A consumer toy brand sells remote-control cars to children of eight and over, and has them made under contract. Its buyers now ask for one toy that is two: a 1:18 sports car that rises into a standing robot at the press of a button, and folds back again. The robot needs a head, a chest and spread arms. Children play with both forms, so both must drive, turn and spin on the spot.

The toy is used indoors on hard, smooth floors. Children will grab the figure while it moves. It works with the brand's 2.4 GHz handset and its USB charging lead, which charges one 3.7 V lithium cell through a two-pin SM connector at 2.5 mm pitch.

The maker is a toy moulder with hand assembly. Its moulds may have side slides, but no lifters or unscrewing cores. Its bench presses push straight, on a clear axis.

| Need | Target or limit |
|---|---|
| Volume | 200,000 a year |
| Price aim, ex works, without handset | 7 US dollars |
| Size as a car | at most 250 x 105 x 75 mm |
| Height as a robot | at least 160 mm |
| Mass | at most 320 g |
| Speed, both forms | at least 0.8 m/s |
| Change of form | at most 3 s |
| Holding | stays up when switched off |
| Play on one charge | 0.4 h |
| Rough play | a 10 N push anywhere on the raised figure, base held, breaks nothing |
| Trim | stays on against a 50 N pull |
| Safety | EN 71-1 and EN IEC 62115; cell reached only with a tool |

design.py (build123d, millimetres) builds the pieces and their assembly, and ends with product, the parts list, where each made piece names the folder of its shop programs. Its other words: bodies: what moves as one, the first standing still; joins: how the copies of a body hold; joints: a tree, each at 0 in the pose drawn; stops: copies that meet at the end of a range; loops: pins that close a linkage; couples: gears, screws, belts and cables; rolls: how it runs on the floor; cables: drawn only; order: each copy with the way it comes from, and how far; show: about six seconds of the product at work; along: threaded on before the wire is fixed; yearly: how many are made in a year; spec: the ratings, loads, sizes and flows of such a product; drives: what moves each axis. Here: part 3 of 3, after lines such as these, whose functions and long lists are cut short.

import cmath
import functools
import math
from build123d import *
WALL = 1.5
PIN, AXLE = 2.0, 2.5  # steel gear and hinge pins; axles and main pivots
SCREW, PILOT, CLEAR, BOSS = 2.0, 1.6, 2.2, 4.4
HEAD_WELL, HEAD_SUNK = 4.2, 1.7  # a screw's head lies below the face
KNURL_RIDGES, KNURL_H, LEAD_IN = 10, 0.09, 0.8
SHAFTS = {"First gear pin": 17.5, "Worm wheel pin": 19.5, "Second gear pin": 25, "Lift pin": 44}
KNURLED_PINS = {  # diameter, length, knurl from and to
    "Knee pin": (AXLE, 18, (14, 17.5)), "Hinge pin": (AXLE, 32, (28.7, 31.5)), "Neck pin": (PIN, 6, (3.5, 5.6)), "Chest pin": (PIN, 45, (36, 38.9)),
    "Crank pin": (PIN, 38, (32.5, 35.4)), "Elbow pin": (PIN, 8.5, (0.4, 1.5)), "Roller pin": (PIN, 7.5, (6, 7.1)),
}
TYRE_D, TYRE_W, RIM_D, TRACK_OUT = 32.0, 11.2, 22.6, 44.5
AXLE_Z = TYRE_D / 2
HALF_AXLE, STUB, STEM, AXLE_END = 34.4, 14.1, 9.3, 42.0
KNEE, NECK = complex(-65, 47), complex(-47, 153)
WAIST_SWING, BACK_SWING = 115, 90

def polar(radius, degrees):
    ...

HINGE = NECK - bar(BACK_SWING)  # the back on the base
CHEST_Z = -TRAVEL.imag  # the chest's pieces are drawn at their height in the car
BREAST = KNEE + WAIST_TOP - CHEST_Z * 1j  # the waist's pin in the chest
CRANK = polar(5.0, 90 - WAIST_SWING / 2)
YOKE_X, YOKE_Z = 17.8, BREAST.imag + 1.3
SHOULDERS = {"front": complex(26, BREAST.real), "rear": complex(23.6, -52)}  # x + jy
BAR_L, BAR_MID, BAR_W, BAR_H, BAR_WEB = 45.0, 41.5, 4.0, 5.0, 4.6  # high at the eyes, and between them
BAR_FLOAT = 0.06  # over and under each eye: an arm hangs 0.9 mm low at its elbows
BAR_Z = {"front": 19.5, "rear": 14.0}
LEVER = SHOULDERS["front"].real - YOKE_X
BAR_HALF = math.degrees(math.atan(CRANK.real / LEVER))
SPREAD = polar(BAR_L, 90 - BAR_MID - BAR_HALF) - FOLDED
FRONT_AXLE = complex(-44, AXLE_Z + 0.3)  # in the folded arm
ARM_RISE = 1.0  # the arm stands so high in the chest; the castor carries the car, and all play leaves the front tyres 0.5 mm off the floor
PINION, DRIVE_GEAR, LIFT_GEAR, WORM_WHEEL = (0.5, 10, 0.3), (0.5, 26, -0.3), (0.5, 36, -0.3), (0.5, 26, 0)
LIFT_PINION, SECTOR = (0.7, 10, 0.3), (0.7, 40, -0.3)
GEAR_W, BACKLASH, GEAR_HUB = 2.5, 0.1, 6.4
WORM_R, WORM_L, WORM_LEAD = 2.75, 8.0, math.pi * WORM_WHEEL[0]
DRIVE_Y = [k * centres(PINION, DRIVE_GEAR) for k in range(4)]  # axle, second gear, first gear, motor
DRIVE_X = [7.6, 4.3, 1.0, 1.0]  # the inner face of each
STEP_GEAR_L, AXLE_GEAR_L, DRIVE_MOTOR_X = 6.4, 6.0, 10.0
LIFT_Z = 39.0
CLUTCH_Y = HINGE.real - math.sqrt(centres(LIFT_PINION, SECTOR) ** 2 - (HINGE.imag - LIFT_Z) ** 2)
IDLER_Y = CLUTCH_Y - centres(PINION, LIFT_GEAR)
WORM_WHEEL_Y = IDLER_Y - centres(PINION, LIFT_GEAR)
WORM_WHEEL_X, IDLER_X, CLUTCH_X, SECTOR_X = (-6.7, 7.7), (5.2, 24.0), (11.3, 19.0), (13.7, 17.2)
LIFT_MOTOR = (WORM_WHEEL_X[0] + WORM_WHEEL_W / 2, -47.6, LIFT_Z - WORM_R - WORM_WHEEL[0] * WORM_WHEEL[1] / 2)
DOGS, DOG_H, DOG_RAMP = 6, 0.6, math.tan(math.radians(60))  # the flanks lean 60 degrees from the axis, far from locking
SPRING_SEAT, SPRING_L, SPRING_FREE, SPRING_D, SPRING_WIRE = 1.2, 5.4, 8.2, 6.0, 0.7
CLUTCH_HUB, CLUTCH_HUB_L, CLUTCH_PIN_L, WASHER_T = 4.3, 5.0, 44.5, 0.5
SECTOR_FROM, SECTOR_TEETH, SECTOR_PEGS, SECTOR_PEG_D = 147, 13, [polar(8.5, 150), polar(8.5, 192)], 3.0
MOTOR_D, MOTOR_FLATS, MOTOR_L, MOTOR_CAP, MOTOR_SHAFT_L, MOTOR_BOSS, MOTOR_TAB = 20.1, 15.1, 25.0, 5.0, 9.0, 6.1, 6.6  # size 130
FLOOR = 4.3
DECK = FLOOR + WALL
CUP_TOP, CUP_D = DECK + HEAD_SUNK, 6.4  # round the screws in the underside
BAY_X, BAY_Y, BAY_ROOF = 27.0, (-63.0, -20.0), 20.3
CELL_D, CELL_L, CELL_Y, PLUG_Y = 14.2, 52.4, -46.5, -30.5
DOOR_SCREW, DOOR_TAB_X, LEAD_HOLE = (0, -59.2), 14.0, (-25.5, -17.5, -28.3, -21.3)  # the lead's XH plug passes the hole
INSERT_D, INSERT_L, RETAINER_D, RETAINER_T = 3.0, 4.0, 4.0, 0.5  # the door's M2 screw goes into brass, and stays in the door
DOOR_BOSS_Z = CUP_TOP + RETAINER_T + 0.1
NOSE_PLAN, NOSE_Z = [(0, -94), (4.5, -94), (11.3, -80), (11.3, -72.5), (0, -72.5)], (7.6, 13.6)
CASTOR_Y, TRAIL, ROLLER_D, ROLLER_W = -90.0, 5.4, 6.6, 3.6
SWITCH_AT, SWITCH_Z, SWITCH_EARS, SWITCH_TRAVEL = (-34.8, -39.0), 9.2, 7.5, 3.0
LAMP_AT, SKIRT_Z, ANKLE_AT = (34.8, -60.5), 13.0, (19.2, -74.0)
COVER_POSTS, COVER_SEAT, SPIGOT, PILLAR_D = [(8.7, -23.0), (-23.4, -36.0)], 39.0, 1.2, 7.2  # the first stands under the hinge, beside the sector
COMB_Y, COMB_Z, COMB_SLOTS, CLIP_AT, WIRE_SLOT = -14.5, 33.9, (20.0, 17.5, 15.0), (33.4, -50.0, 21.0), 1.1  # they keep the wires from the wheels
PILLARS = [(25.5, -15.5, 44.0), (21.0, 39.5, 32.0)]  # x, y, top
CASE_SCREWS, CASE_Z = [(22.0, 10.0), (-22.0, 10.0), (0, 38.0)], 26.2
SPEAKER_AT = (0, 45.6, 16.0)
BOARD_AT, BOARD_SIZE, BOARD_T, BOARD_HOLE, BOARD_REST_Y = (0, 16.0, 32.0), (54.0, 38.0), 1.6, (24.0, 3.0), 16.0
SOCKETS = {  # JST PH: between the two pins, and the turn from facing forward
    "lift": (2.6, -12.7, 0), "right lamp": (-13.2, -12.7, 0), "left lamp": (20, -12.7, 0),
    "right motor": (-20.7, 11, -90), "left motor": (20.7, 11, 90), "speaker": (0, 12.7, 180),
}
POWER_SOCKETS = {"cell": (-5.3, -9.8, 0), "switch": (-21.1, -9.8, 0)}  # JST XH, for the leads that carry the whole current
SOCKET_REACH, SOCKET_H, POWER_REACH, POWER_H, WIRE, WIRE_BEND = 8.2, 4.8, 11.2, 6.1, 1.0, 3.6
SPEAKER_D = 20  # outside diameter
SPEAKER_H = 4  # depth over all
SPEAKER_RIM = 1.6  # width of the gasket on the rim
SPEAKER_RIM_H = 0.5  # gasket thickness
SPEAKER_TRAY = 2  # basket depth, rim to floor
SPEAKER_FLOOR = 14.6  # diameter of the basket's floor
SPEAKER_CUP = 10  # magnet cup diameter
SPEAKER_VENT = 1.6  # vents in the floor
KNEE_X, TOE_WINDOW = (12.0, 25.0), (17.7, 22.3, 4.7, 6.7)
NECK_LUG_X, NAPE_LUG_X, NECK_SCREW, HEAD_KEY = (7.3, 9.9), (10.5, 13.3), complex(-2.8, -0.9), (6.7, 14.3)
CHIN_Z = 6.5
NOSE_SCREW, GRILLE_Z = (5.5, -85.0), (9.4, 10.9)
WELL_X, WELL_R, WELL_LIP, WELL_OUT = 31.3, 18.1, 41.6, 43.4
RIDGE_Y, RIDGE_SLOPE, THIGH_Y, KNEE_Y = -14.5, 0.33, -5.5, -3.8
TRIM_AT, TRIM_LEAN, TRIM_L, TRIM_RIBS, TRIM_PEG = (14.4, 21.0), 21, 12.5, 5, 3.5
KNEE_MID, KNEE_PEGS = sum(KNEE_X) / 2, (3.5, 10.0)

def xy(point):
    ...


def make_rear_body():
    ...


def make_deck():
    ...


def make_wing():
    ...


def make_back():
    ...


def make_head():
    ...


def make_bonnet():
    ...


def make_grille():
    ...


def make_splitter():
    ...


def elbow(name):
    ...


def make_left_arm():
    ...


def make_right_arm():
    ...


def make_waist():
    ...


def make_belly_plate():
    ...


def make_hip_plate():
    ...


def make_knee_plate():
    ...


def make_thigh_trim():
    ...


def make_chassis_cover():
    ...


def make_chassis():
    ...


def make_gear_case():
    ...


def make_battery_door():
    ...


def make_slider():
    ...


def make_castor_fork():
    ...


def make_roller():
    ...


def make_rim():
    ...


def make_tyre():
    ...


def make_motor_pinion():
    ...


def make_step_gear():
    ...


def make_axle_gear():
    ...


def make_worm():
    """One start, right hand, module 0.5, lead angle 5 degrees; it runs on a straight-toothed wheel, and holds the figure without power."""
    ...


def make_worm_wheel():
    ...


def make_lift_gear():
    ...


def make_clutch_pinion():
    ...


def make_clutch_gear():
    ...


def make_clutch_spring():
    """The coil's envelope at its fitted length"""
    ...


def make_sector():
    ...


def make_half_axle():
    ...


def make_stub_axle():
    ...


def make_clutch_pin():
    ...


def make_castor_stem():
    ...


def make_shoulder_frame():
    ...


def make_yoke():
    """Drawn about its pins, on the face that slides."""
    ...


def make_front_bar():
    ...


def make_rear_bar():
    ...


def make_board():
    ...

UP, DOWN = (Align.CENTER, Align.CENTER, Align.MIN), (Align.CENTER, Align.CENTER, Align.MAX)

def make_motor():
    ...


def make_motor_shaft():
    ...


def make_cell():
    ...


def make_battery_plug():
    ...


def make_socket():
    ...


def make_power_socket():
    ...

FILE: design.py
def make_switch():
    with BuildPart() as switch:
        Box(5.8, 2 * SWITCH_EARS + 4.4, 0.5, align=UP)
        Box(5.8, 10.6, 5, align=UP)
        Box(2.6, 2.6 + SWITCH_TRAVEL, 4, mode=Mode.SUBTRACT)
        with Locations((0, -SWITCH_EARS), (0, SWITCH_EARS)):
            Cylinder(CLEAR / 2, 2, mode=Mode.SUBTRACT)
        with Locations(*((0, y, 5) for y in (-3, 0, 3))):
            Box(1.6, 0.4, 2.6, align=UP)
    return switch.part


def make_switch_lever():
    with BuildPart() as lever:
        with Locations((0, 0, 1.9)):
            Box(2.5, 2.5, 4.8, align=DOWN)
    return lever.part


def make_lamp():
    with BuildPart() as lamp:
        Cylinder(1.5, 5.2, align=UP)
        fillet(lamp.edges().group_by(Axis.Z)[-1], 1.45)
        Cylinder(1.9, 1, align=UP)
        Box(3, 0.5, 4, align=DOWN)
    return lamp.part


def make_speaker_basket():
    a, b, g = SPEAKER_D / 2 - SPEAKER_RIM - 0.8, SPEAKER_FLOOR / 2, -SPEAKER_RIM_H
    with BuildPart() as basket:
        with BuildSketch(Plane.XZ):  # 0.5 mm sheet, pressed to a tray with a flat rim
            with BuildLine():
                Polyline((0, -SPEAKER_TRAY), (b, -SPEAKER_TRAY), (a, g), (SPEAKER_D / 2, g), (SPEAKER_D / 2, g - 0.5), (a + 0.5, g - 0.5), (b + 0.4, -SPEAKER_TRAY - 0.5), (0, -SPEAKER_TRAY - 0.5), close=True)
            make_face()
        revolve(axis=Axis.Z)
        with PolarLocations((SPEAKER_CUP + SPEAKER_FLOOR) / 4, 6):
            Cylinder(SPEAKER_VENT / 2, 100, mode=Mode.SUBTRACT)
        with Locations((0, 0, -SPEAKER_H)):
            Cylinder(SPEAKER_CUP / 2, SPEAKER_H - SPEAKER_TRAY, align=(Align.CENTER, Align.CENTER, Align.MIN))  # the magnet in its cup
        fillet(basket.edges().group_by(Axis.Z)[0], 0.5)
    return basket.part


def make_speaker_cone():
    a, g, c = SPEAKER_D / 2 - SPEAKER_RIM, -SPEAKER_RIM_H, SPEAKER_CUP * 0.36
    roll, low = 0.07 * SPEAKER_D, -SPEAKER_TRAY + 0.6
    with BuildPart() as cone:
        with BuildSketch(Plane.XZ):  # rim, roll, cone and dome: one curve drawn twice, 0.25 mm apart
            with BuildLine():
                for up in (0, 0.25):
                    Line((a - 0.02, g + up), (a - 0.8, g + up))
                    ThreePointArc((a - 0.8, g + up), (a - 0.8 - roll / 2, g + up + 0.1 * roll), (a - 0.8 - roll, g + up))
                    Line((a - 0.8 - roll, g + up), (c, low + up))
                    ThreePointArc((c, low + up), (c / 2, low + up + 0.19 * c), (0, low + up + 0.25 * c))
                Line((a - 0.02, g), (a - 0.02, g + 0.25))
                Line((0, low + 0.25 * c), (0, low + 0.25 * c + 0.25))
            make_face()
        revolve(axis=Axis.Z)
    return cone.part


def make_speaker_gasket():
    with BuildPart() as gasket:
        Cylinder(SPEAKER_D / 2, SPEAKER_RIM_H, align=(Align.CENTER, Align.CENTER, Align.MAX))
        Cylinder(SPEAKER_D / 2 - SPEAKER_RIM, SPEAKER_RIM_H, align=(Align.CENTER, Align.CENTER, Align.MAX), mode=Mode.SUBTRACT)
    return gasket.part


def make_speaker_terminals():
    wide = (SPEAKER_FLOOR - SPEAKER_CUP) / 2 - 0.6
    with BuildPart() as terminals:
        with Locations((0, -(SPEAKER_FLOOR + SPEAKER_CUP) / 4, -SPEAKER_TRAY - 0.5)):
            Box(SPEAKER_CUP * 0.38, wide, 0.6, align=(Align.CENTER, Align.CENTER, Align.MAX))
        with Locations((-SPEAKER_CUP * 0.1, -(SPEAKER_FLOOR + SPEAKER_CUP) / 4, -SPEAKER_TRAY - 1.1), (SPEAKER_CUP * 0.1, -(SPEAKER_FLOOR + SPEAKER_CUP) / 4, -SPEAKER_TRAY - 1.1)):
            Cylinder(min(wide, SPEAKER_CUP * 0.2) * 0.4, 0.2, align=(Align.CENTER, Align.CENTER, Align.MAX))  # solder
    return terminals.part


def make_screw(length, head=3.8):
    """A tapping screw, its thread drawn as a plain shank"""
    with BuildPart() as screw:
        with BuildSketch(Plane.XZ):
            crown = [(1.9, 0.96), (1.3, 1.66), (0, 1.66)]
            Polygon((0, -length), (0.2, -length), (SCREW / 2, 1.6 - length), (SCREW / 2, 0), (head / 2, 0), *([(head / 2, 0.5), (1.9, 0.5)] if head > 3.8 else []), *crown, align=None)
        revolve(axis=Axis.Z)
        with Locations((0, 0, 1.66)):
            Box(2, 0.45, 1.6, mode=Mode.SUBTRACT)
            Box(0.45, 2, 1.6, mode=Mode.SUBTRACT)
    return screw.part


def make_door_screw():
    with BuildPart() as screw:  # ISO 7045 M2 x 6
        with BuildSketch(Plane.XZ):
            Polygon((0, -6), (0.76, -6), (SCREW / 2, -5.76), (SCREW / 2, 0), (2, 0), (2, 0.72), (1.2, 1.6), (0, 1.6), align=None)
        revolve(axis=Axis.Z)
        with Locations((0, 0, 1.6)):
            Box(2, 0.45, 1.6, mode=Mode.SUBTRACT)
            Box(0.45, 2, 1.6, mode=Mode.SUBTRACT)
    return screw.part


def make_insert():
    with BuildPart() as insert:
        Cylinder(INSERT_D / 2, INSERT_L, align=DOWN)
        Hole(SCREW / 2)
    return insert.part


def make_retainer():
    with BuildPart() as retainer:  # its bore grips the screw's thread
        Cylinder(RETAINER_D / 2, RETAINER_T, align=UP)
        Hole(SCREW / 2)
    return retainer.part


def make_pin(d, length, knurl=None):
    """A dowel, with a straight knurl between these two heights where it is pressed into plastic."""
    with BuildPart() as pin:
        Cylinder(d / 2, length, align=UP)
        chamfer(pin.edges().filter_by(GeomType.CIRCLE), 0.15 * d)
        if knurl:
            with BuildSketch(Plane.XY.offset(knurl[0])), PolarLocations(d / 2 - KNURL_H, KNURL_RIDGES, 180 / KNURL_RIDGES):
                RegularPolygon(2 * KNURL_H, 3)
            extrude(amount=knurl[1] - knurl[0])
    return pin.part


def make_washer():
    with BuildPart() as washer:
        Cylinder(3, WASHER_T, align=UP)
        Hole(1.35)
    return washer.part


# ---------------------------------------------------------------- places
def on_x(x, y, z, way=1, angle=0):
    """A piece whose axis points along x, turned so far from +y toward +z."""
    return Location(Plane((x, y, z), x_dir=(0, *xy(polar(1, angle))), z_dir=(way, 0, 0)))


def socket_place(name):
    x, y, turn = (SOCKETS | POWER_SOCKETS)[name]
    return Pos(*BOARD_AT) * Pos(x, y, BOARD_T) * Rot(0, 0, turn)


def meshed(angle, gear, mate, toward):
    """The angle at which a gear's mate, which lies in that direction, meets it."""
    return toward + 180 - (180 - gear[1] * (toward - angle)) / mate[1]


DRIVE_ANGLE = [0]
for _ in range(3):
    DRIVE_ANGLE.append(meshed(DRIVE_ANGLE[-1], DRIVE_GEAR, PINION, 0))
CLUTCH_ANGLE = meshed(SECTOR_FROM, SECTOR, LIFT_PINION, math.degrees(cmath.phase(complex(CLUTCH_Y, LIFT_Z) - HINGE)))
IDLER_ANGLE = meshed(CLUTCH_ANGLE, LIFT_GEAR, PINION, 180)
WORM_WHEEL_ANGLE = meshed(IDLER_ANGLE, LIFT_GEAR, PINION, 180)
WORM_Y = LIFT_MOTOR[1] - 2.6
WORM_ANGLE = 360 * (WORM_WHEEL_Y - WORM_Y) / WORM_LEAD + WORM_WHEEL[1] * (WORM_WHEEL_ANGLE - 270)
CLUTCH_GEAR_X = CLUTCH_X[1] + DOG_H + 0.03
SPRING_X = CLUTCH_GEAR_X + GEAR_W - SPRING_SEAT
SIDES = (1, -1)  # left, right
FLIP = Rot(180, 0, 0)

if __name__ == "__main__":
    chest, knee, neck = Pos(0, 0, CHEST_Z), Pos(0, *xy(KNEE)), Pos(0, *xy(NECK))
    raised_back = Pos(0, *xy(HINGE)) * Rot(-BACK_SWING, 0, 0) * Pos(0, *xy(-HINGE))
    arm = {s: chest * Pos(s * SPREAD.real, SPREAD.imag, ARM_RISE) for s in SIDES}
    swung = lambda name, s: chest * Pos(s * SHOULDERS[name].real, SHOULDERS[name].imag, BAR_Z[name] + BAR_H / 2) * Rot(0, 0, -2 * s * BAR_HALF) * Rot(0, 90 - 90 * s, 0)
    wheels = [on_x(s * TRACK_OUT, 0, AXLE_Z, s) for s in SIDES] + [arm[s] * on_x(s * TRACK_OUT, *xy(FRONT_AXLE), s) for s in SIDES]
    motors = [on_x(s * DRIVE_MOTOR_X, DRIVE_Y[3], AXLE_Z, -s, 90) for s in SIDES] + [Pos(*LIFT_MOTOR) * Rot(90, 0, 0)]

    speaker = Pos(*SPEAKER_AT) * Rot(-90, 0, 0)
    switch_on = Pos(SWITCH_AT[0], SWITCH_AT[1] + SWITCH_TRAVEL / 2, 0)
    rim, tyre, motor, shaft, pinion, step_gear, axle_gear = make_rim(), make_tyre(), make_motor(), make_motor_shaft(), make_motor_pinion(), make_step_gear(), make_axle_gear()
    half_axle, stub_axle, front_bar, rear_bar, knee_plate, trim = make_half_axle(), make_stub_axle(), make_front_bar(), make_rear_bar(), make_knee_plate(), make_thigh_trim()
    screw, short_screw, long_screw, flange_screw, lamp, socket = make_screw(6), make_screw(5), make_screw(10), make_screw(7, 7), make_lamp(), make_socket()
    power_socket = make_power_socket()
    knee_pin, hinge_pin, neck_pin, chest_pin, crank_pin, elbow_pin, roller_pin = (make_pin(*size) for size in KNURLED_PINS.values())
    assembly = Compound(children=[
        Pos() * make_chassis(),  # Chassis-1
        Pos() * make_chassis_cover(),  # Chassis cover-1
        Pos() * make_gear_case(),  # Gear case-1
        Pos() * make_battery_door(),  # Battery door-1
        Pos() * make_rear_body(),  # Rear body-1
        Pos() * make_deck(),  # Deck-1
        Pos() * make_wing(),  # Wing-1
        raised_back * make_back(),  # Back-1
        neck * make_head(),  # Head-1
        knee * make_waist(),  # Waist-1
        knee * make_belly_plate(),  # Belly plate-1
        knee * make_hip_plate(),  # Hip plate-1
        *[knee * Pos(s * KNEE_MID, KNEE_Y, 0) * knee_plate for s in SIDES],  # Knee plate
        *[knee * Pos(s * TRIM_AT[0], THIGH_Y + 0.8, TRIM_AT[1]) * Rot(90, 0, s * TRIM_LEAN) * trim for s in SIDES],  # Thigh trim
        chest * make_bonnet(),  # Bonnet-1
        chest * make_grille(),  # Grille-1
        chest * make_splitter(),  # Splitter-1
        chest * make_shoulder_frame(),  # Shoulder frame-1
        chest * Pos(0, BREAST.real + CRANK.real, YOKE_Z) * make_yoke(),  # Yoke-1
        *[swung("front", s) * front_bar for s in SIDES],  # Front bar
        *[swung("rear", s) * rear_bar for s in SIDES],  # Rear bar
        arm[1] * make_left_arm(),  # Left arm-1
        arm[-1] * make_right_arm(),  # Right arm-1
        *[place * rim for place in wheels],  # Rim
        *[place * tyre for place in wheels],  # Tyre
        *[on_x(s * AXLE_END, 0, AXLE_Z, -s) * half_axle for s in SIDES],  # Half axle
        *[arm[s] * on_x(s * (AXLE_END - STUB), *xy(FRONT_AXLE), -s) * stub_axle for s in SIDES],  # Stub axle
        Pos(0, CASTOR_Y, 0) * make_castor_fork(),  # Castor fork-1
        Pos(0, CASTOR_Y, NOSE_Z[1] - 1.7) * make_castor_stem(),  # Castor stem-1
        on_x(0, CASTOR_Y + TRAIL, ROLLER_D / 2) * make_roller(),  # Roller-1
        *[place * motor for place in motors],  # Motor
        *[place * shaft for place in motors],  # Motor shaft
        *[on_x(s * DRIVE_X[3], DRIVE_Y[3], AXLE_Z, s, DRIVE_ANGLE[3]) * pinion for s in SIDES],  # Motor pinion
        *[on_x(s * DRIVE_X[k], DRIVE_Y[k], AXLE_Z, s, DRIVE_ANGLE[k]) * step_gear for k in (2, 1) for s in SIDES],  # Step gear
        *[on_x(s * DRIVE_X[0], 0, AXLE_Z, s) * axle_gear for s in SIDES],  # Axle gear
        Pos(LIFT_MOTOR[0], WORM_Y, LIFT_MOTOR[2]) * Rot(90, 0, 90 + WORM_ANGLE) * make_worm(),  # Worm-1
        on_x(WORM_WHEEL_X[0], WORM_WHEEL_Y, LIFT_Z, 1, WORM_WHEEL_ANGLE) * make_worm_wheel(),  # Worm wheel-1
        on_x(IDLER_X[0], IDLER_Y, LIFT_Z, 1, IDLER_ANGLE) * make_lift_gear(),  # Lift gear-1
        on_x(CLUTCH_X[0], CLUTCH_Y, LIFT_Z, 1, CLUTCH_ANGLE) * make_clutch_pinion(),  # Clutch pinion-1
        on_x(CLUTCH_GEAR_X, CLUTCH_Y, LIFT_Z, 1, CLUTCH_ANGLE) * make_clutch_gear(),  # Clutch gear-1
        on_x(SPRING_X, CLUTCH_Y, LIFT_Z) * make_clutch_spring(),  # Clutch spring-1
        on_x(SPRING_X + SPRING_L, CLUTCH_Y, LIFT_Z) * make_washer(),  # Washer-1
        on_x(SECTOR_X[0], *xy(HINGE), 1, SECTOR_FROM) * make_sector(),  # Sector-1
        on_x(-8.75, DRIVE_Y[2], AXLE_Z) * make_pin(PIN, SHAFTS["First gear pin"]),  # First gear pin-1
        on_x(-9.75, WORM_WHEEL_Y, LIFT_Z) * make_pin(PIN, SHAFTS["Worm wheel pin"]),  # Worm wheel pin-1
        on_x(-12.5, DRIVE_Y[1], AXLE_Z) * make_pin(PIN, SHAFTS["Second gear pin"]),  # Second gear pin-1
        on_x(-17.9, IDLER_Y, LIFT_Z) * make_pin(PIN, SHAFTS["Lift pin"]),  # Lift pin-1
        on_x(SPRING_X + SPRING_L + WASHER_T, CLUTCH_Y, LIFT_Z) * make_clutch_pin(),  # Clutch pin-1
        *[on_x(s * (KNEE_X[0] + 0.4), *xy(KNEE), s) * knee_pin for s in SIDES],  # Knee pin
        on_x(SECTOR_X[1] - KNURLED_PINS["Hinge pin"][1], *xy(HINGE)) * hinge_pin,  # Hinge pin-1
        *[on_x(s * NECK_LUG_X[0], *xy(NECK), s) * neck_pin for s in SIDES],  # Neck pin
        chest * on_x(-KNURLED_PINS["Chest pin"][1] / 2, *xy(BREAST)) * chest_pin,  # Chest pin-1
        chest * on_x(-KNURLED_PINS["Crank pin"][1] / 2, *xy(BREAST + CRANK)) * crank_pin,  # Crank pin-1
        *[arm[s] * Pos(s * elbow(name).real, elbow(name).imag, z - ARM_RISE - 1.65) * elbow_pin for name, z in BAR_Z.items() for s in SIDES],  # Elbow pin
        on_x(-3.75, CASTOR_Y + TRAIL, ROLLER_D / 2) * roller_pin,  # Roller pin-1
        Pos(*BOARD_AT) * make_board(),  # Board-1
        *[socket_place(name) * socket for name in SOCKETS],  # Socket
        *[socket_place(name) * power_socket for name in POWER_SOCKETS],  # Power socket
        on_x(0, CELL_Y, DECK + 0.1 + CELL_D / 2) * make_cell(),  # Cell-1
        Pos(0, PLUG_Y, DECK + 0.05) * make_battery_plug(),  # Battery plug-1
        Pos(*SWITCH_AT, SWITCH_Z) * make_switch(),  # Switch-1
        switch_on * Pos(0, 0, SWITCH_Z) * make_switch_lever(),  # Switch lever-1
        switch_on * make_slider(),  # Slider-1
        *[Pos(s * LAMP_AT[0], LAMP_AT[1], DECK + 3.6) * FLIP * lamp for s in SIDES],  # Lamp
        speaker * make_speaker_basket(),  # Speaker basket-1
        speaker * make_speaker_cone(),  # Speaker cone-1
        speaker * make_speaker_gasket(),  # Speaker gasket-1
        speaker * make_speaker_terminals(),  # Speaker terminals-1
        *[Pos(x, y, CASE_Z + WALL) * screw for x, y in CASE_SCREWS],  # Screw
        *[Pos(*BOARD_AT) * Pos(s * BOARD_HOLE[0], BOARD_HOLE[1], BOARD_T) * screw for s in SIDES],  # Screw
        *[Pos(x, y, COVER_SEAT - WALL) * FLIP * screw for x, y in COVER_POSTS],  # Screw
        *[Pos(s * ANKLE_AT[0], ANKLE_AT[1], FLOOR + HEAD_SUNK) * FLIP * screw for s in SIDES],  # Screw
        *[Pos(s * x, y, z - WALL) * FLIP * screw for x, y, z in PILLARS for s in SIDES],  # Screw
        Pos(*DOOR_SCREW, FLOOR + HEAD_SUNK) * FLIP * make_door_screw(),  # Door screw-1
        Pos(*DOOR_SCREW, CUP_TOP + 0.05) * make_retainer(),  # Retainer-1
        Pos(*DOOR_SCREW, DOOR_BOSS_Z) * FLIP * make_insert(),  # Insert-1
        neck * Pos(0, NECK_SCREW.real - 1.7, NECK_SCREW.imag) * Rot(90, 0, 0) * screw,  # Screw-14
        *[Pos(SWITCH_AT[0], SWITCH_AT[1] + s * SWITCH_EARS, SWITCH_Z + 0.5) * short_screw for s in SIDES],  # Switch screw
        *[chest * Pos(s * NOSE_SCREW[0], NOSE_SCREW[1], CHIN_Z - WALL) * FLIP * long_screw for s in SIDES],  # Long screw
        *[chest * Pos(s * SHOULDERS["rear"].real, SHOULDERS["rear"].imag, BAR_Z["rear"] - BAR_FLOAT - WALL) * FLIP * long_screw for s in SIDES],  # Long screw
        *[chest * Pos(s * SHOULDERS["front"].real, SHOULDERS["front"].imag, BAR_Z["front"] - BAR_FLOAT) * FLIP * flange_screw for s in SIDES],  # Shoulder screw
    ])


# ---------------------------------------------------------------- the product
BLUE, BLACK, WHITE = "#0a64f0 plastic", "black plastic", "white plastic"
X, Y, Z = [1, 0, 0], [0, 1, 0], [0, 0, 1]
DRIVE_STAGE, LIFT_STAGE, SECTOR_STAGE = DRIVE_GEAR[1] / PINION[1], LIFT_GEAR[1] / PINION[1], SECTOR[1] / LIFT_PINION[1]
SPEAKER = "small loudspeaker 20 x 4, 32 ohm, 0.25 W"
ARM_RANGE = [-0.2, 2 * BAR_HALF + 0.2]
HANDS = [("left", 1, 1), ("right", -1, 2)]  # name, side, number of the copy


def made(material, finish, *names):
    return {name: {"folder": name.lower().replace(" ", "_"), "material": material, "finish": finish} for name in names}


def copies(name, *numbers):
    return [f"{name}-{k}" for k in numbers]


def hinge(name, on, at, axis=X, **more):
    return {"name": name, "type": "hinge", "on": on, "moves": more.pop("moves", name), "at": list(at), "axis": axis, **more}


def in_chest(x, y, z):
    return [x, y, z + CHEST_Z]


def at_bar(name, side, outer=False):
    at = elbow(name) + SPREAD if outer else SHOULDERS[name]
    return in_chest(side * at.real, at.imag, BAR_Z[name] + BAR_H / 2)


def geared(follows, drive, ratio, *between):
    return {"follows": follows, "drive": drive, "ratio": ratio, "between": list(between)}


def put(names, way=None, travel=30):
    names = [names] if isinstance(names, str) else names
    return {"put": names, "from": way, "travel": travel} if way else {"put": names}


def group(name, *steps):
    return {"group": name, "steps": list(steps)}


def back(way):
    return [-v for v in way]


def rolled(name, y, z, gear, way):
    """A shaft is laid in its bearings as its wheel rolls into mesh with the pinion behind it (1) or before it (-1)."""
    r = gear[0] * gear[1] / 2
    return {"put": [name], "turn": {"at": [0, y + way * r, z + 0.5], "axis": X, "angle": -way * round(math.degrees(2.2 / r))}, "path": [[0, -way * 0.8, 0.6], [0, 0, 35]]}


def pair(name, travel):
    return [put(f"{name}-{k}", [side, 0, 0], travel) for _, side, k in HANDS]


pieces = {
    **made("ABS", BLUE, "Rear body", "Back", "Bonnet", "Grille", "Left arm", "Right arm", "Belly plate", "Hip plate", "Knee plate"),
    **made("ABS", BLACK, "Chassis", "Chassis cover", "Gear case", "Battery door", "Deck", "Wing", "Head", "Waist", "Splitter", "Shoulder frame"),
    **made("ABS", "chrome", "Rim", "Thigh trim"),
    **made("ABS", "#d8231a plastic", "Slider"),
    **made("acetal (POM)", BLACK, "Castor fork", "Roller", "Yoke", "Front bar", "Rear bar"),
    **made("acetal (POM)", WHITE, "Motor pinion", "Step gear", "Axle gear", "Worm", "Lift gear", "Clutch pinion"),
    **made("PA6", WHITE, "Worm wheel", "Clutch gear"),
    **made("PA6", BLACK, "Sector"),
    **made("rubber NR", "black rubber", "Tyre"),
    **made("cold-heading steel C10C", "zinc steel", "Half axle", "Stub axle", "Castor stem", "Clutch pin"),
    **made("spring steel", "steel", "Clutch spring"),
    **made("FR4", "green", "Board"),
    **{name: {"bought": f"steel gear shaft {PIN:g} x {length:g}, cut to length", "material": "steel", "finish": "steel"} for name, length in SHAFTS.items()},
    **{name: {"bought": f"knurled steel hinge pin {d:g} x {length:g}", "material": "steel", "finish": "steel"} for name, (d, length, _) in KNURLED_PINS.items()},
    "Washer": {"bought": "ISO7089 M2.5"},
    "Door screw": {"bought": "ISO7045 M2x6"},
    "Insert": {"bought": "INSERT M2x4"},
    "Retainer": {"bought": "nylon retaining washer for M2, 4 x 0.5", "material": "PA6", "finish": WHITE},
    "Screw": {"bought": "TAPPING 2x6"},
    "Switch screw": {"bought": "TAPPING 2x5"},
    "Long screw": {"bought": "TAPPING 2x10"},
    "Shoulder screw": {"bought": "washer-head tapping screw PWA 2 x 7, 7 mm flange", "material": "steel", "finish": "zinc steel", "grams": 0.35, "threads": [{"male": True, "d": SCREW, "pitch": -0.9, "from": [0, 0, 0], "to": [0, 0, -7]}]},
    "Motor": {"bought": "small brushed DC motor 130 with knurled shaft, 3.7 V, 13000 rpm", "material": "steel", "finish": "zinc steel", "grams": 16.6},
    "Motor shaft": {"bought": "small brushed DC motor 130 with knurled shaft, 3.7 V, 13000 rpm", "material": "steel", "finish": "steel", "grams": 0.27},
    "Cell": {"bought": "lithium-ion cell pack 14500, 3.7 V, 500 mAh, with protection board, thermistor and leads", "material": "steel", "finish": "#1e8cf0 plastic", "grams": 19},
    "Battery plug": {"bought": "JST SM plug and socket, 2 pins, 3 A", "material": "PA6", "finish": BLACK, "grams": 1},
    "Socket": {"bought": "JST PH header with its keyed plug, 2 pins, 2 A", "material": "PA6", "finish": WHITE, "grams": 0.2},
    "Power socket": {"bought": "JST XH header with its keyed plug, 2 pins, 3 A", "material": "PA6", "finish": WHITE, "grams": 0.4},
    "Switch": {"bought": "slide switch SPDT with ears, 15 mm centres, 3 A", "material": "zinc steel", "finish": "zinc steel", "grams": 1.1},
    "Switch lever": {"bought": "slide switch SPDT with ears, 15 mm centres, 3 A", "material": "pom", "finish": BLACK, "grams": 0.1},
    "Lamp": {"bought": "LED 3", "finish": "clear"},
    "Speaker basket": {"bought": SPEAKER, "material": "zinc steel", "finish": "zinc steel", "grams": 2.4},
    "Speaker cone": {"bought": SPEAKER, "material": "paper or polyester film", "finish": "black", "grams": 0.08, "flexible": True},
    "Speaker gasket": {"bought": SPEAKER, "material": "grey board", "finish": "grey", "grams": 0.04},
    "Speaker terminals": {"bought": SPEAKER, "material": "epoxy board with solder pads", "finish": "green", "grams": 0.01},
}

bodies = {
    "base": ["Chassis-1"],
    "back": ["Back-1", "Head-1", "Screw-14", "Sector-1", "Hinge pin-1"],
    "waist": ["Waist-1", "Belly plate-1", "Hip plate-1", *copies("Knee plate", 1, 2), *copies("Thigh trim", 1, 2), "Chest pin-1", "Crank pin-1"],
    "chest": ["Bonnet-1", "Grille-1", "Splitter-1", "Shoulder frame-1", *copies("Neck pin", 1, 2), *copies("Long screw", 1, 2, 3, 4), *copies("Shoulder screw", 1, 2)],
    "yoke": ["Yoke-1"],
    "castor": ["Castor fork-1", "Castor stem-1", "Roller pin-1"],
    "roller": ["Roller-1"],
    "clutch": ["Clutch pin-1", "Washer-1", "Clutch spring-1", "Clutch gear-1", "Clutch pinion-1"],  # one body, though the gear rides over the pinion's ramps at the stops
    "lift gear": ["Lift gear-1"],
    "worm wheel": ["Worm wheel-1"],
    "lift rotor": ["Motor shaft-3", "Worm-1"],
    "switch": ["Switch lever-1", "Slider-1"],
}
joints = [
    hinge("lift", "base", (0, *xy(HINGE)), moves="back", range=[0, BACK_SWING]),
    hinge("chest", "back", (0, *xy(NECK)), range=[-BACK_SWING - 4, 0]),
    hinge("waist", "base", (0, *xy(KNEE)), range=[0, WAIST_SWING]),
    {"name": "yoke", "type": "slide", "on": "chest", "moves": "yoke", "at": in_chest(0, BREAST.real + CRANK.real, YOKE_Z), "axis": Y, "range": [-2 * CRANK.real, 0]},
    hinge("castor", "base", (0, CASTOR_Y, NOSE_Z[0]), Z),
    hinge("roller", "castor", (0, CASTOR_Y + TRAIL, ROLLER_D / 2)),
    hinge("clutch", "base", (CLUTCH_X[1], CLUTCH_Y, LIFT_Z)),
    hinge("lift gear", "base", (IDLER_X[0], IDLER_Y, LIFT_Z)),
    hinge("worm wheel", "base", (0, WORM_WHEEL_Y, LIFT_Z)),
    hinge("lift rotor", "base", LIFT_MOTOR, Y),
    {"name": "switch", "type": "slide", "on": "base", "moves": "switch", "at": [*SWITCH_AT, SWITCH_Z], "axis": Y, "range": [-SWITCH_TRAVEL, 0]},
]
loops = [
    {"between": ["waist", "chest"], "at": in_chest(0, *xy(BREAST)), "axis": X},
    {"between": ["yoke", "waist"], "type": "slot", "along": Z, "at": in_chest(YOKE_X, *xy(BREAST + CRANK)), "axis": X},
]
couples = [
    geared("clutch", "lift", -SECTOR_STAGE, "Clutch pinion-1", "Sector-1"),
    geared("lift gear", "clutch", -LIFT_STAGE, "Lift gear-1", "Clutch gear-1"),
    geared("worm wheel", "lift gear", -LIFT_STAGE, "Worm wheel-1", "Lift gear-1"),
    geared("lift rotor", "worm wheel", -WORM_WHEEL[1], "Worm-1", "Worm wheel-1"),
]
# 130 motor: 0.7 mN m at best efficiency, 3.7 at its stall current of 1.5 A. Wheels 17.6 : 1 at 75 %, held to 1.1 A; lift 1348 : 1 at 28 %, held to 0.6 A (0.47 N m).
# The clutch slips at 0.22 N m on the back when greased (friction 0.1), at 0.3 at 0.2, and at 0.43 when dry (0.3); the sector's teeth then bear 38 MPa.
# The lift asks 0.07 N m as it leaves the car's form, and takes 2 s.
drives = [{"joint": "lift", "by": ["Motor-3", "Motor shaft-3"], "rated": 0.2, "peak": 0.3, "speed": 48}]
SOCKET_COPIES = copies("Socket", *range(1, len(SOCKETS) + 1)) + copies("Power socket", 1, 2)
joins = [
    ["Deck-1", "Rear body-1", "glue"], ["Wing-1", "Rear body-1", "glue"], ["Speaker gasket-1", "Chassis-1", "glue"],
    *([name, "Waist-1", "press" if "pin" in name else "glue"] for name in bodies["waist"][1:]),
    ["Hinge pin-1", "Sector-1", "press"], ["Sector-1", "Back-1", "press"], ["Worm-1", "Motor shaft-3", "press"], ["Slider-1", "Switch lever-1", "press"],
    ["Castor stem-1", "Castor fork-1", "press"], ["Roller pin-1", "Castor fork-1", "press"],
    ["Clutch pin-1", "Clutch pinion-1", "press"], ["Insert-1", "Chassis-1", "press"], ["Retainer-1", "Door screw-1", "press"],
    *([name, "Board-1", "solder"] for name in SOCKET_COPIES),
]
for hand, side, k in HANDS:
    shell = f"{hand.title()} arm-1"
    bodies |= {
        f"{hand} wheel": [f"Rim-{k}", f"Tyre-{k}", f"Half axle-{k}", f"Axle gear-{k}"],
        f"{hand} second gear": [f"Step gear-{k + 2}"],
        f"{hand} first gear": [f"Step gear-{k}"],
        f"{hand} rotor": [f"Motor shaft-{k}", f"Motor pinion-{k}"],
        f"{hand} shoulder": [f"Front bar-{k}"],
        f"{hand} rear bar": [f"Rear bar-{k}"],
        f"{hand} arm": [shell, f"Elbow pin-{k}", f"Elbow pin-{k + 2}"],
        f"{hand} front wheel": [f"Rim-{k + 2}", f"Tyre-{k + 2}", f"Stub axle-{k}"],
    }
    train = [f"{hand} {name}" for name in ("wheel", "second gear", "first gear", "rotor")]
    teeth = [f"Axle gear-{k}", f"Step gear-{k + 2}", f"Step gear-{k}", f"Motor pinion-{k}"]
    joints += [hinge(name, "base", (side * (x + GEAR_W), y, AXLE_Z)) for name, x, y in zip(train, DRIVE_X, DRIVE_Y)]
    joints += [
        hinge(f"{hand} shoulder", "chest", at_bar("front", side), [0, 0, side], range=ARM_RANGE),
        hinge(f"{hand} rear bar", "chest", at_bar("rear", side), [0, 0, side], range=ARM_RANGE),
        hinge(f"{hand} elbow", f"{hand} shoulder", at_bar("front", side, True), [0, 0, side], moves=f"{hand} arm", range=back(ARM_RANGE)[::-1]),
        hinge(f"{hand} front wheel", f"{hand} arm", in_chest(side * (WELL_X + SPREAD.real), FRONT_AXLE.real + SPREAD.imag, FRONT_AXLE.imag + ARM_RISE)),
    ]
    loops += [
        {"between": [f"{hand} shoulder", "yoke"], "type": "slot", "along": [-side * LEVER, CRANK.real, 0], "at": in_chest(side * YOKE_X, BREAST.real + CRANK.real, BAR_Z["front"] + BAR_H / 2), "axis": Z},
        {"between": [f"{hand} rear bar", f"{hand} arm"], "at": at_bar("rear", side, True), "axis": Z},
    ]
    couples += [geared(train[i + 1], train[i], -DRIVE_STAGE, teeth[i + 1], teeth[i]) for i in range(3)]
    drives += [{"joint": f"{hand} wheel", "by": [f"Motor-{k}", f"Motor shaft-{k}"], "rated": 0.009, "peak": 0.034, "speed": 3600}]
    joins += [[a, b, "press"] for a, b in (
        (f"Tyre-{k}", f"Rim-{k}"), (f"Tyre-{k + 2}", f"Rim-{k + 2}"), (f"Half axle-{k}", f"Rim-{k}"), (f"Half axle-{k}", f"Axle gear-{k}"), (f"Stub axle-{k}", f"Rim-{k + 2}"),
        (f"Motor pinion-{k}", f"Motor shaft-{k}"), (f"Elbow pin-{k}", shell), (f"Elbow pin-{k + 2}", shell), (f"Knee pin-{k}", "Chassis cover-1"), (f"Neck pin-{k}", "Bonnet-1"))]
    joins += [[f"Lamp-{k}", "Chassis-1", "glue"]]

# The gears are greased and the wires laid in their clips before the cover over them goes on; these steps are left out
# Every pin is pressed in by a straight ram on a clear axis, until it is flush; the wheels are pressed on their axles outside the car.
order = [
    *(group(f"wheel {k}", put(f"Rim-{k}"), put(f"Tyre-{k}", [(-1) ** k, 0, 0], 14)) for k in (1, 2, 3, 4)),
    *(group(f"{hand} motor", put([f"Motor-{k}", f"Motor shaft-{k}"]), put(f"Motor pinion-{k}", [-side, 0, 0], 8)) for hand, side, k in HANDS),
    *(group(f"{hand} axle", put(f"Half axle-{k}"), put(f"Axle gear-{k}", [-side, 0, 0], 10), put(f"@wheel {k}", [side, 0, 0], 15)) for hand, side, k in HANDS),
    group("second gears", put("Second gear pin-1"), put("Step gear-3", X, 12), put("Step gear-4", back(X), 12)),
    group("first gears", put("First gear pin-1"), put("Step gear-1", X, 12), put("Step gear-2", back(X), 12)),
    group("lift motor", put(["Motor-3", "Motor shaft-3"]), put("Worm-1", back(Y), 12)),
    group("worm wheel", put("Worm wheel pin-1"), put("Worm wheel-1", X, 20)),
    group("lift gear", put("Lift pin-1"), put("Lift gear-1", X, 25)),
    group("clutch", put("Clutch pin-1"), *(put(name, back(X), 50) for name in bodies["clutch"][1:])),  # the pressed pinion shuts the cartridge
    group("castor", put("Castor fork-1"), put("Roller-1", Y, 10), put("Roller pin-1", X, 10)),
    group("switch", put(["Switch-1", "Switch lever-1"]), put("Slider-1", back(Z), 6)),
    group("board", put("Board-1"), put(SOCKET_COPIES, Z, 10)),
    group("rear body", put("Rear body-1"), put("Deck-1", Z, 25), put("Wing-1", Z, 20)),
    group("door", put("Battery door-1"), put("Retainer-1", Z, 8)),
    *(group(f"{hand} arm", put(f"{hand.title()} arm-1"), put(f"@wheel {k + 2}", [side, 0, 0], 15), put(f"Stub axle-{k}", [-side, 0, 0], 18),
            put(f"Front bar-{k}", [-side, 0.4, 0], 15), put(f"Elbow pin-{k}", back(Z), 20), put(f"Rear bar-{k}", [-side, 0.4, 0], 15), put(f"Elbow pin-{k + 2}", back(Z), 15)) for hand, side, k in HANDS),
    group("frame", put("Shoulder frame-1"), put("Yoke-1", back(Y), 23)),
    group("waist", put("Waist-1"), *(put(name, back(Y), 15) for name in bodies["waist"][1:7]), put("Crank pin-1", X, 60), put("@frame", Z, 20), put("Chest pin-1", X, 60)),
    group("figure", put("Back-1"), put("Sector-1", X, 5), put("Head-1", back(Y), 20), put("Screw-14", back(Y), 12), put("Bonnet-1", back(Y), 50), *pair("Neck pin", 60),
          *({"put": [f"@{hand} arm"], "path": [[0, 0, -12], [0, -4, -30]]} for hand, _, _ in HANDS), put(copies("Shoulder screw", 1, 2), back(Z)),
          put("Grille-1", back(Z), 15), {"put": ["@waist"], "path": [[0, 0, -20], [0, -60, 0]]}, {"put": ["Splitter-1"], "path": [[0, 0, -3], [0, -40, 0]]}, put(copies("Long screw", 1, 2, 3, 4), back(Z), 20)),
    put("Chassis-1"), put("Insert-1", back(Z), 12),
    put("@castor", back(Z), 10), put("Castor stem-1", Z, 15),
    put("@left motor", Z), put("@right motor", Z),
    *(rolled(name, DRIVE_Y[k], AXLE_Z, DRIVE_GEAR, 1) for name, k in (("@first gears", 2), ("@second gears", 1), ("@left axle", 0), ("@right axle", 0))),
    put("Gear case-1", Z), put(copies("Screw", 1, 2, 3), Z, 12),
    put("@lift motor", Z), put("@worm wheel", Z), rolled("@lift gear", IDLER_Y, LIFT_Z, LIFT_GEAR, -1), rolled("@clutch", CLUTCH_Y, LIFT_Z, LIFT_GEAR, -1),
    put("@switch", Z, 40), put(copies("Switch screw", 1, 2), Z, 40), put(copies("Lamp", 1, 2), Z, 20), put([f"Speaker {name}-1" for name in ("basket", "cone", "gasket", "terminals")], Z),
    put("@board", Z, 15), put(copies("Screw", 4, 5), Z, 15),
    put("Chassis cover-1", Z, 50), put(copies("Screw", 6, 7), back(Z), 45), put(copies("Screw", 8, 9), back(Z), 10),
    put("@rear body", Z, 60), put(copies("Screw", 10, 11, 12, 13), back(Z), 45),
    {"put": ["@figure"], "path": [[0, 1, 3], [0, 0, 30]]}, put("Hinge pin-1", X, 70), *pair("Knee pin", 40),
    put("Cell-1", back(Z), 20), put("Battery plug-1", back(Z), 12),
    {"put": ["@door"], "turn": {"at": [0, BAY_Y[1] + 0.8, DECK + 0.7], "axis": X, "angle": 8}, "path": [[0, -4, -0.6], [0, 0, -15]]},
    put("Door screw-1", back(Z), 10),  # it threads its retainer on as it first goes in
]

# Supply: one rail, 3.0 to 4.2 V from the cell (3 A behind its protection), through the switch and a resettable fuse; both leads plug into the board.
# Left, right and lift motor: one bridge of a DRV8833 each (1.5 A, from 2.7 V, with thermal cut-out), on the sockets of those names; the lift runs only while the wheels rest.
# The bridges hold each wheel motor to 1.1 A and the lift to 0.6 A, so that a start or a reversal on a full cell takes 2.3 A at most.
# The controller reads their shunts: it stops a stalled wheel after 1 s, and the lift as it meets a stop. A 0.5 A resettable fuse in each wheel motor's lead backs this up.
# Lamps: a transistor, 10 mA each. Speaker: a transistor. The controller stops all three bridges when the signal is lost; the switch cuts the rail.
# Every wire stays in the base, 26 AWG, inboard of the wheel arches. The cell's lead is knotted behind its comb, and has 45 mm of slack in the bay
TO_X, TO_Y, TO_Z, LEAD_Z = Vector(0.6, 0, 0), Vector(0, 0.6, 0), Vector(0, 0, 0.6), BOARD_AT[2] + BOARD_T + SOCKET_H / 2


def cable(finish, *corners):
    """A wire through these corners, each rounded to its bending radius."""
    points = [Vector(p) for p in corners]
    ways = [(b - a).normalized() for a, b in zip(points, points[1:])]
    through = [(points[0], ways[0])]
    for corner, into, out in zip(points[1:], ways, ways[1:]):
        leg = WIRE_BEND * math.tan(math.radians(into.get_angle(out) / 2))
        through += [(corner - into * leg, into), (corner + out * leg, out)]
    through.append((points[-1], ways[-1]))
    return {"d": WIRE, "finish": finish, "through": [["base", [round(v, 2) for v in at], [round(v, 3) for v in way]] for at, way in through]}


def twin(*corners):
    """A red and a black wire, each to one side of the corners: (point, half their distance)."""
    return [cable(finish, *(Vector(at) + side * Vector(apart) for at, apart in corners)) for finish, side in (("#d8231a plastic", 1), (BLACK, -1))]


def mouth(name):
    reach, height = (SOCKET_REACH, SOCKET_H) if name in SOCKETS else (POWER_REACH, POWER_H)
    return (socket_place(name) * Pos(0, -reach, height / 2)).position


def combed(name, x, apart):
    """The last corners of a pair of wires: through its slot in the comb, and into its socket."""
    return ((x, COMB_Y + 3, COMB_Z), TO_Z), (mouth(name) - (0, 2.8, 0), apart), (mouth(name), apart)


plug_z, plug_wires, cell_z = DECK + 2.6, Vector(0, 1.25, 0), DECK + 0.1 + CELL_D / 2
slack_y, over_bay = BAY_Y[1] - 2.6, BAY_ROOF + 4
cables = [
    *twin(((-21.5, CELL_Y + CELL_D / 2, cell_z), TO_X), ((-21.5, PLUG_Y, plug_z), TO_X - plug_wires), ((-11, PLUG_Y, plug_z), -plug_wires)),
    *twin(((11, PLUG_Y, plug_z), plug_wires), ((22, PLUG_Y, plug_z + 1), TO_Z + TO_Y), ((22, slack_y, 12), TO_Z), ((-19, slack_y, 12), TO_Z + TO_X), ((-19, slack_y, 27), TO_X),
          ((-COMB_SLOTS[2], COMB_Y - 4.5, COMB_Z), TO_Z - TO_Y), *combed("cell", -COMB_SLOTS[2], -2 * TO_X)),
    *twin((Vector(LIFT_MOTOR) + (0, MOTOR_L + 3, 0), (MOTOR_TAB, 0, 0)), (mouth("lift") - (0, 3, 0), X), (mouth("lift"), X)),
    *twin(((SWITCH_AT[0], SWITCH_AT[1] + 1.5, SWITCH_Z + 7.6), (0, -1.5, 0)), ((SWITCH_AT[0], SWITCH_AT[1] + 3, over_bay), TO_Z - TO_Y), ((SWITCH_AT[0], -23.5, over_bay), TO_Z), ((-25.5, -23.5, over_bay), TO_Z),
          ((-COMB_SLOTS[0], COMB_Y - 7, COMB_Z), TO_Z - TO_Y), *combed("switch", -COMB_SLOTS[0], -2 * TO_X)),
    *twin((Vector(SPEAKER_AT) + (0, -3.6, 6.2), X), ((0, 42, LEAD_Z), X), (mouth("speaker"), X)),
]
for hand, side, _ in HANDS:
    motor_at, tab_x, (clip_x, clip_y, clip_z) = mouth(f"{hand} motor"), side * (DRIVE_MOTOR_X + MOTOR_L + 2.2), CLIP_AT
    slot, entry = (COMB_SLOTS[0], -24) if side > 0 else (-COMB_SLOTS[1], -27)
    cables += twin(((side * LAMP_AT[0], LAMP_AT[1], DECK + 7.6), (side * 1.2, 0, 0)), ((side * clip_x, clip_y - 5, clip_z), TO_Z - TO_Y / 2), ((side * clip_x, clip_y + 4, clip_z), TO_Z),
                   ((side * 32.6, entry, over_bay), TO_Z), ((side * 25.5, entry, over_bay), TO_Z), ((slot, entry + 3, COMB_Z), TO_Z - TO_Y), *combed(f"{hand} lamp", slot, X))
    cables += [
        cable("#d8231a plastic", (tab_x, DRIVE_Y[3] - 0.5, AXLE_Z + MOTOR_TAB + 0.2), (tab_x, DRIVE_Y[3] - 0.5, 33), motor_at + (side * 3, -1, 0), motor_at - (0, 1, 0)),
        cable(BLACK, (tab_x, DRIVE_Y[3] + 0.4, AXLE_Z - MOTOR_TAB + 0.2), (tab_x, DRIVE_Y[3] + 1.8, AXLE_Z), (tab_x, DRIVE_Y[3] + 1.8, 33), motor_at + (side * 3, 1, 0), motor_at + (0, 1, 0)),
    ]

product = {
    "name": "Transforming remote-control car robot, 1:18",
    "yearly": 200000,
    "pieces": pieces,
    "bodies": bodies,
    "joins": joins,
    "joints": joints,
    "loops": loops,
    "couples": couples,
    "stops": [
        *({"joint": "lift", "at": at, "between": ["Back-1", "Chassis cover-1"]} for at in (0, BACK_SWING)),
        *({"joint": "switch", "at": at, "between": ["Switch lever-1", "Switch-1"]} for at in (-SWITCH_TRAVEL, 0)),
    ],
    "drives": drives,
    "rolls": {"along": back(Y), "wheels": [["left wheel", "Tyre-1"], ["right wheel", "Tyre-2"], ["roller", "Roller-1"]]},  # it also steers and spins by its two wheels
    "cables": cables,
    "order": order,
    "show": [{"move": {"lift": BACK_SWING}, "seconds": 2}, {"light": True, "move": {"roll": 120}, "seconds": 1}, {"move": {"lift": 0}, "seconds": 2}, {"move": {"roll": 0}, "seconds": 1}],
    "spec": {"grams": 290, "size": [155, 148, 180], "volts": 3.7, "run_hours": 0.4},
}
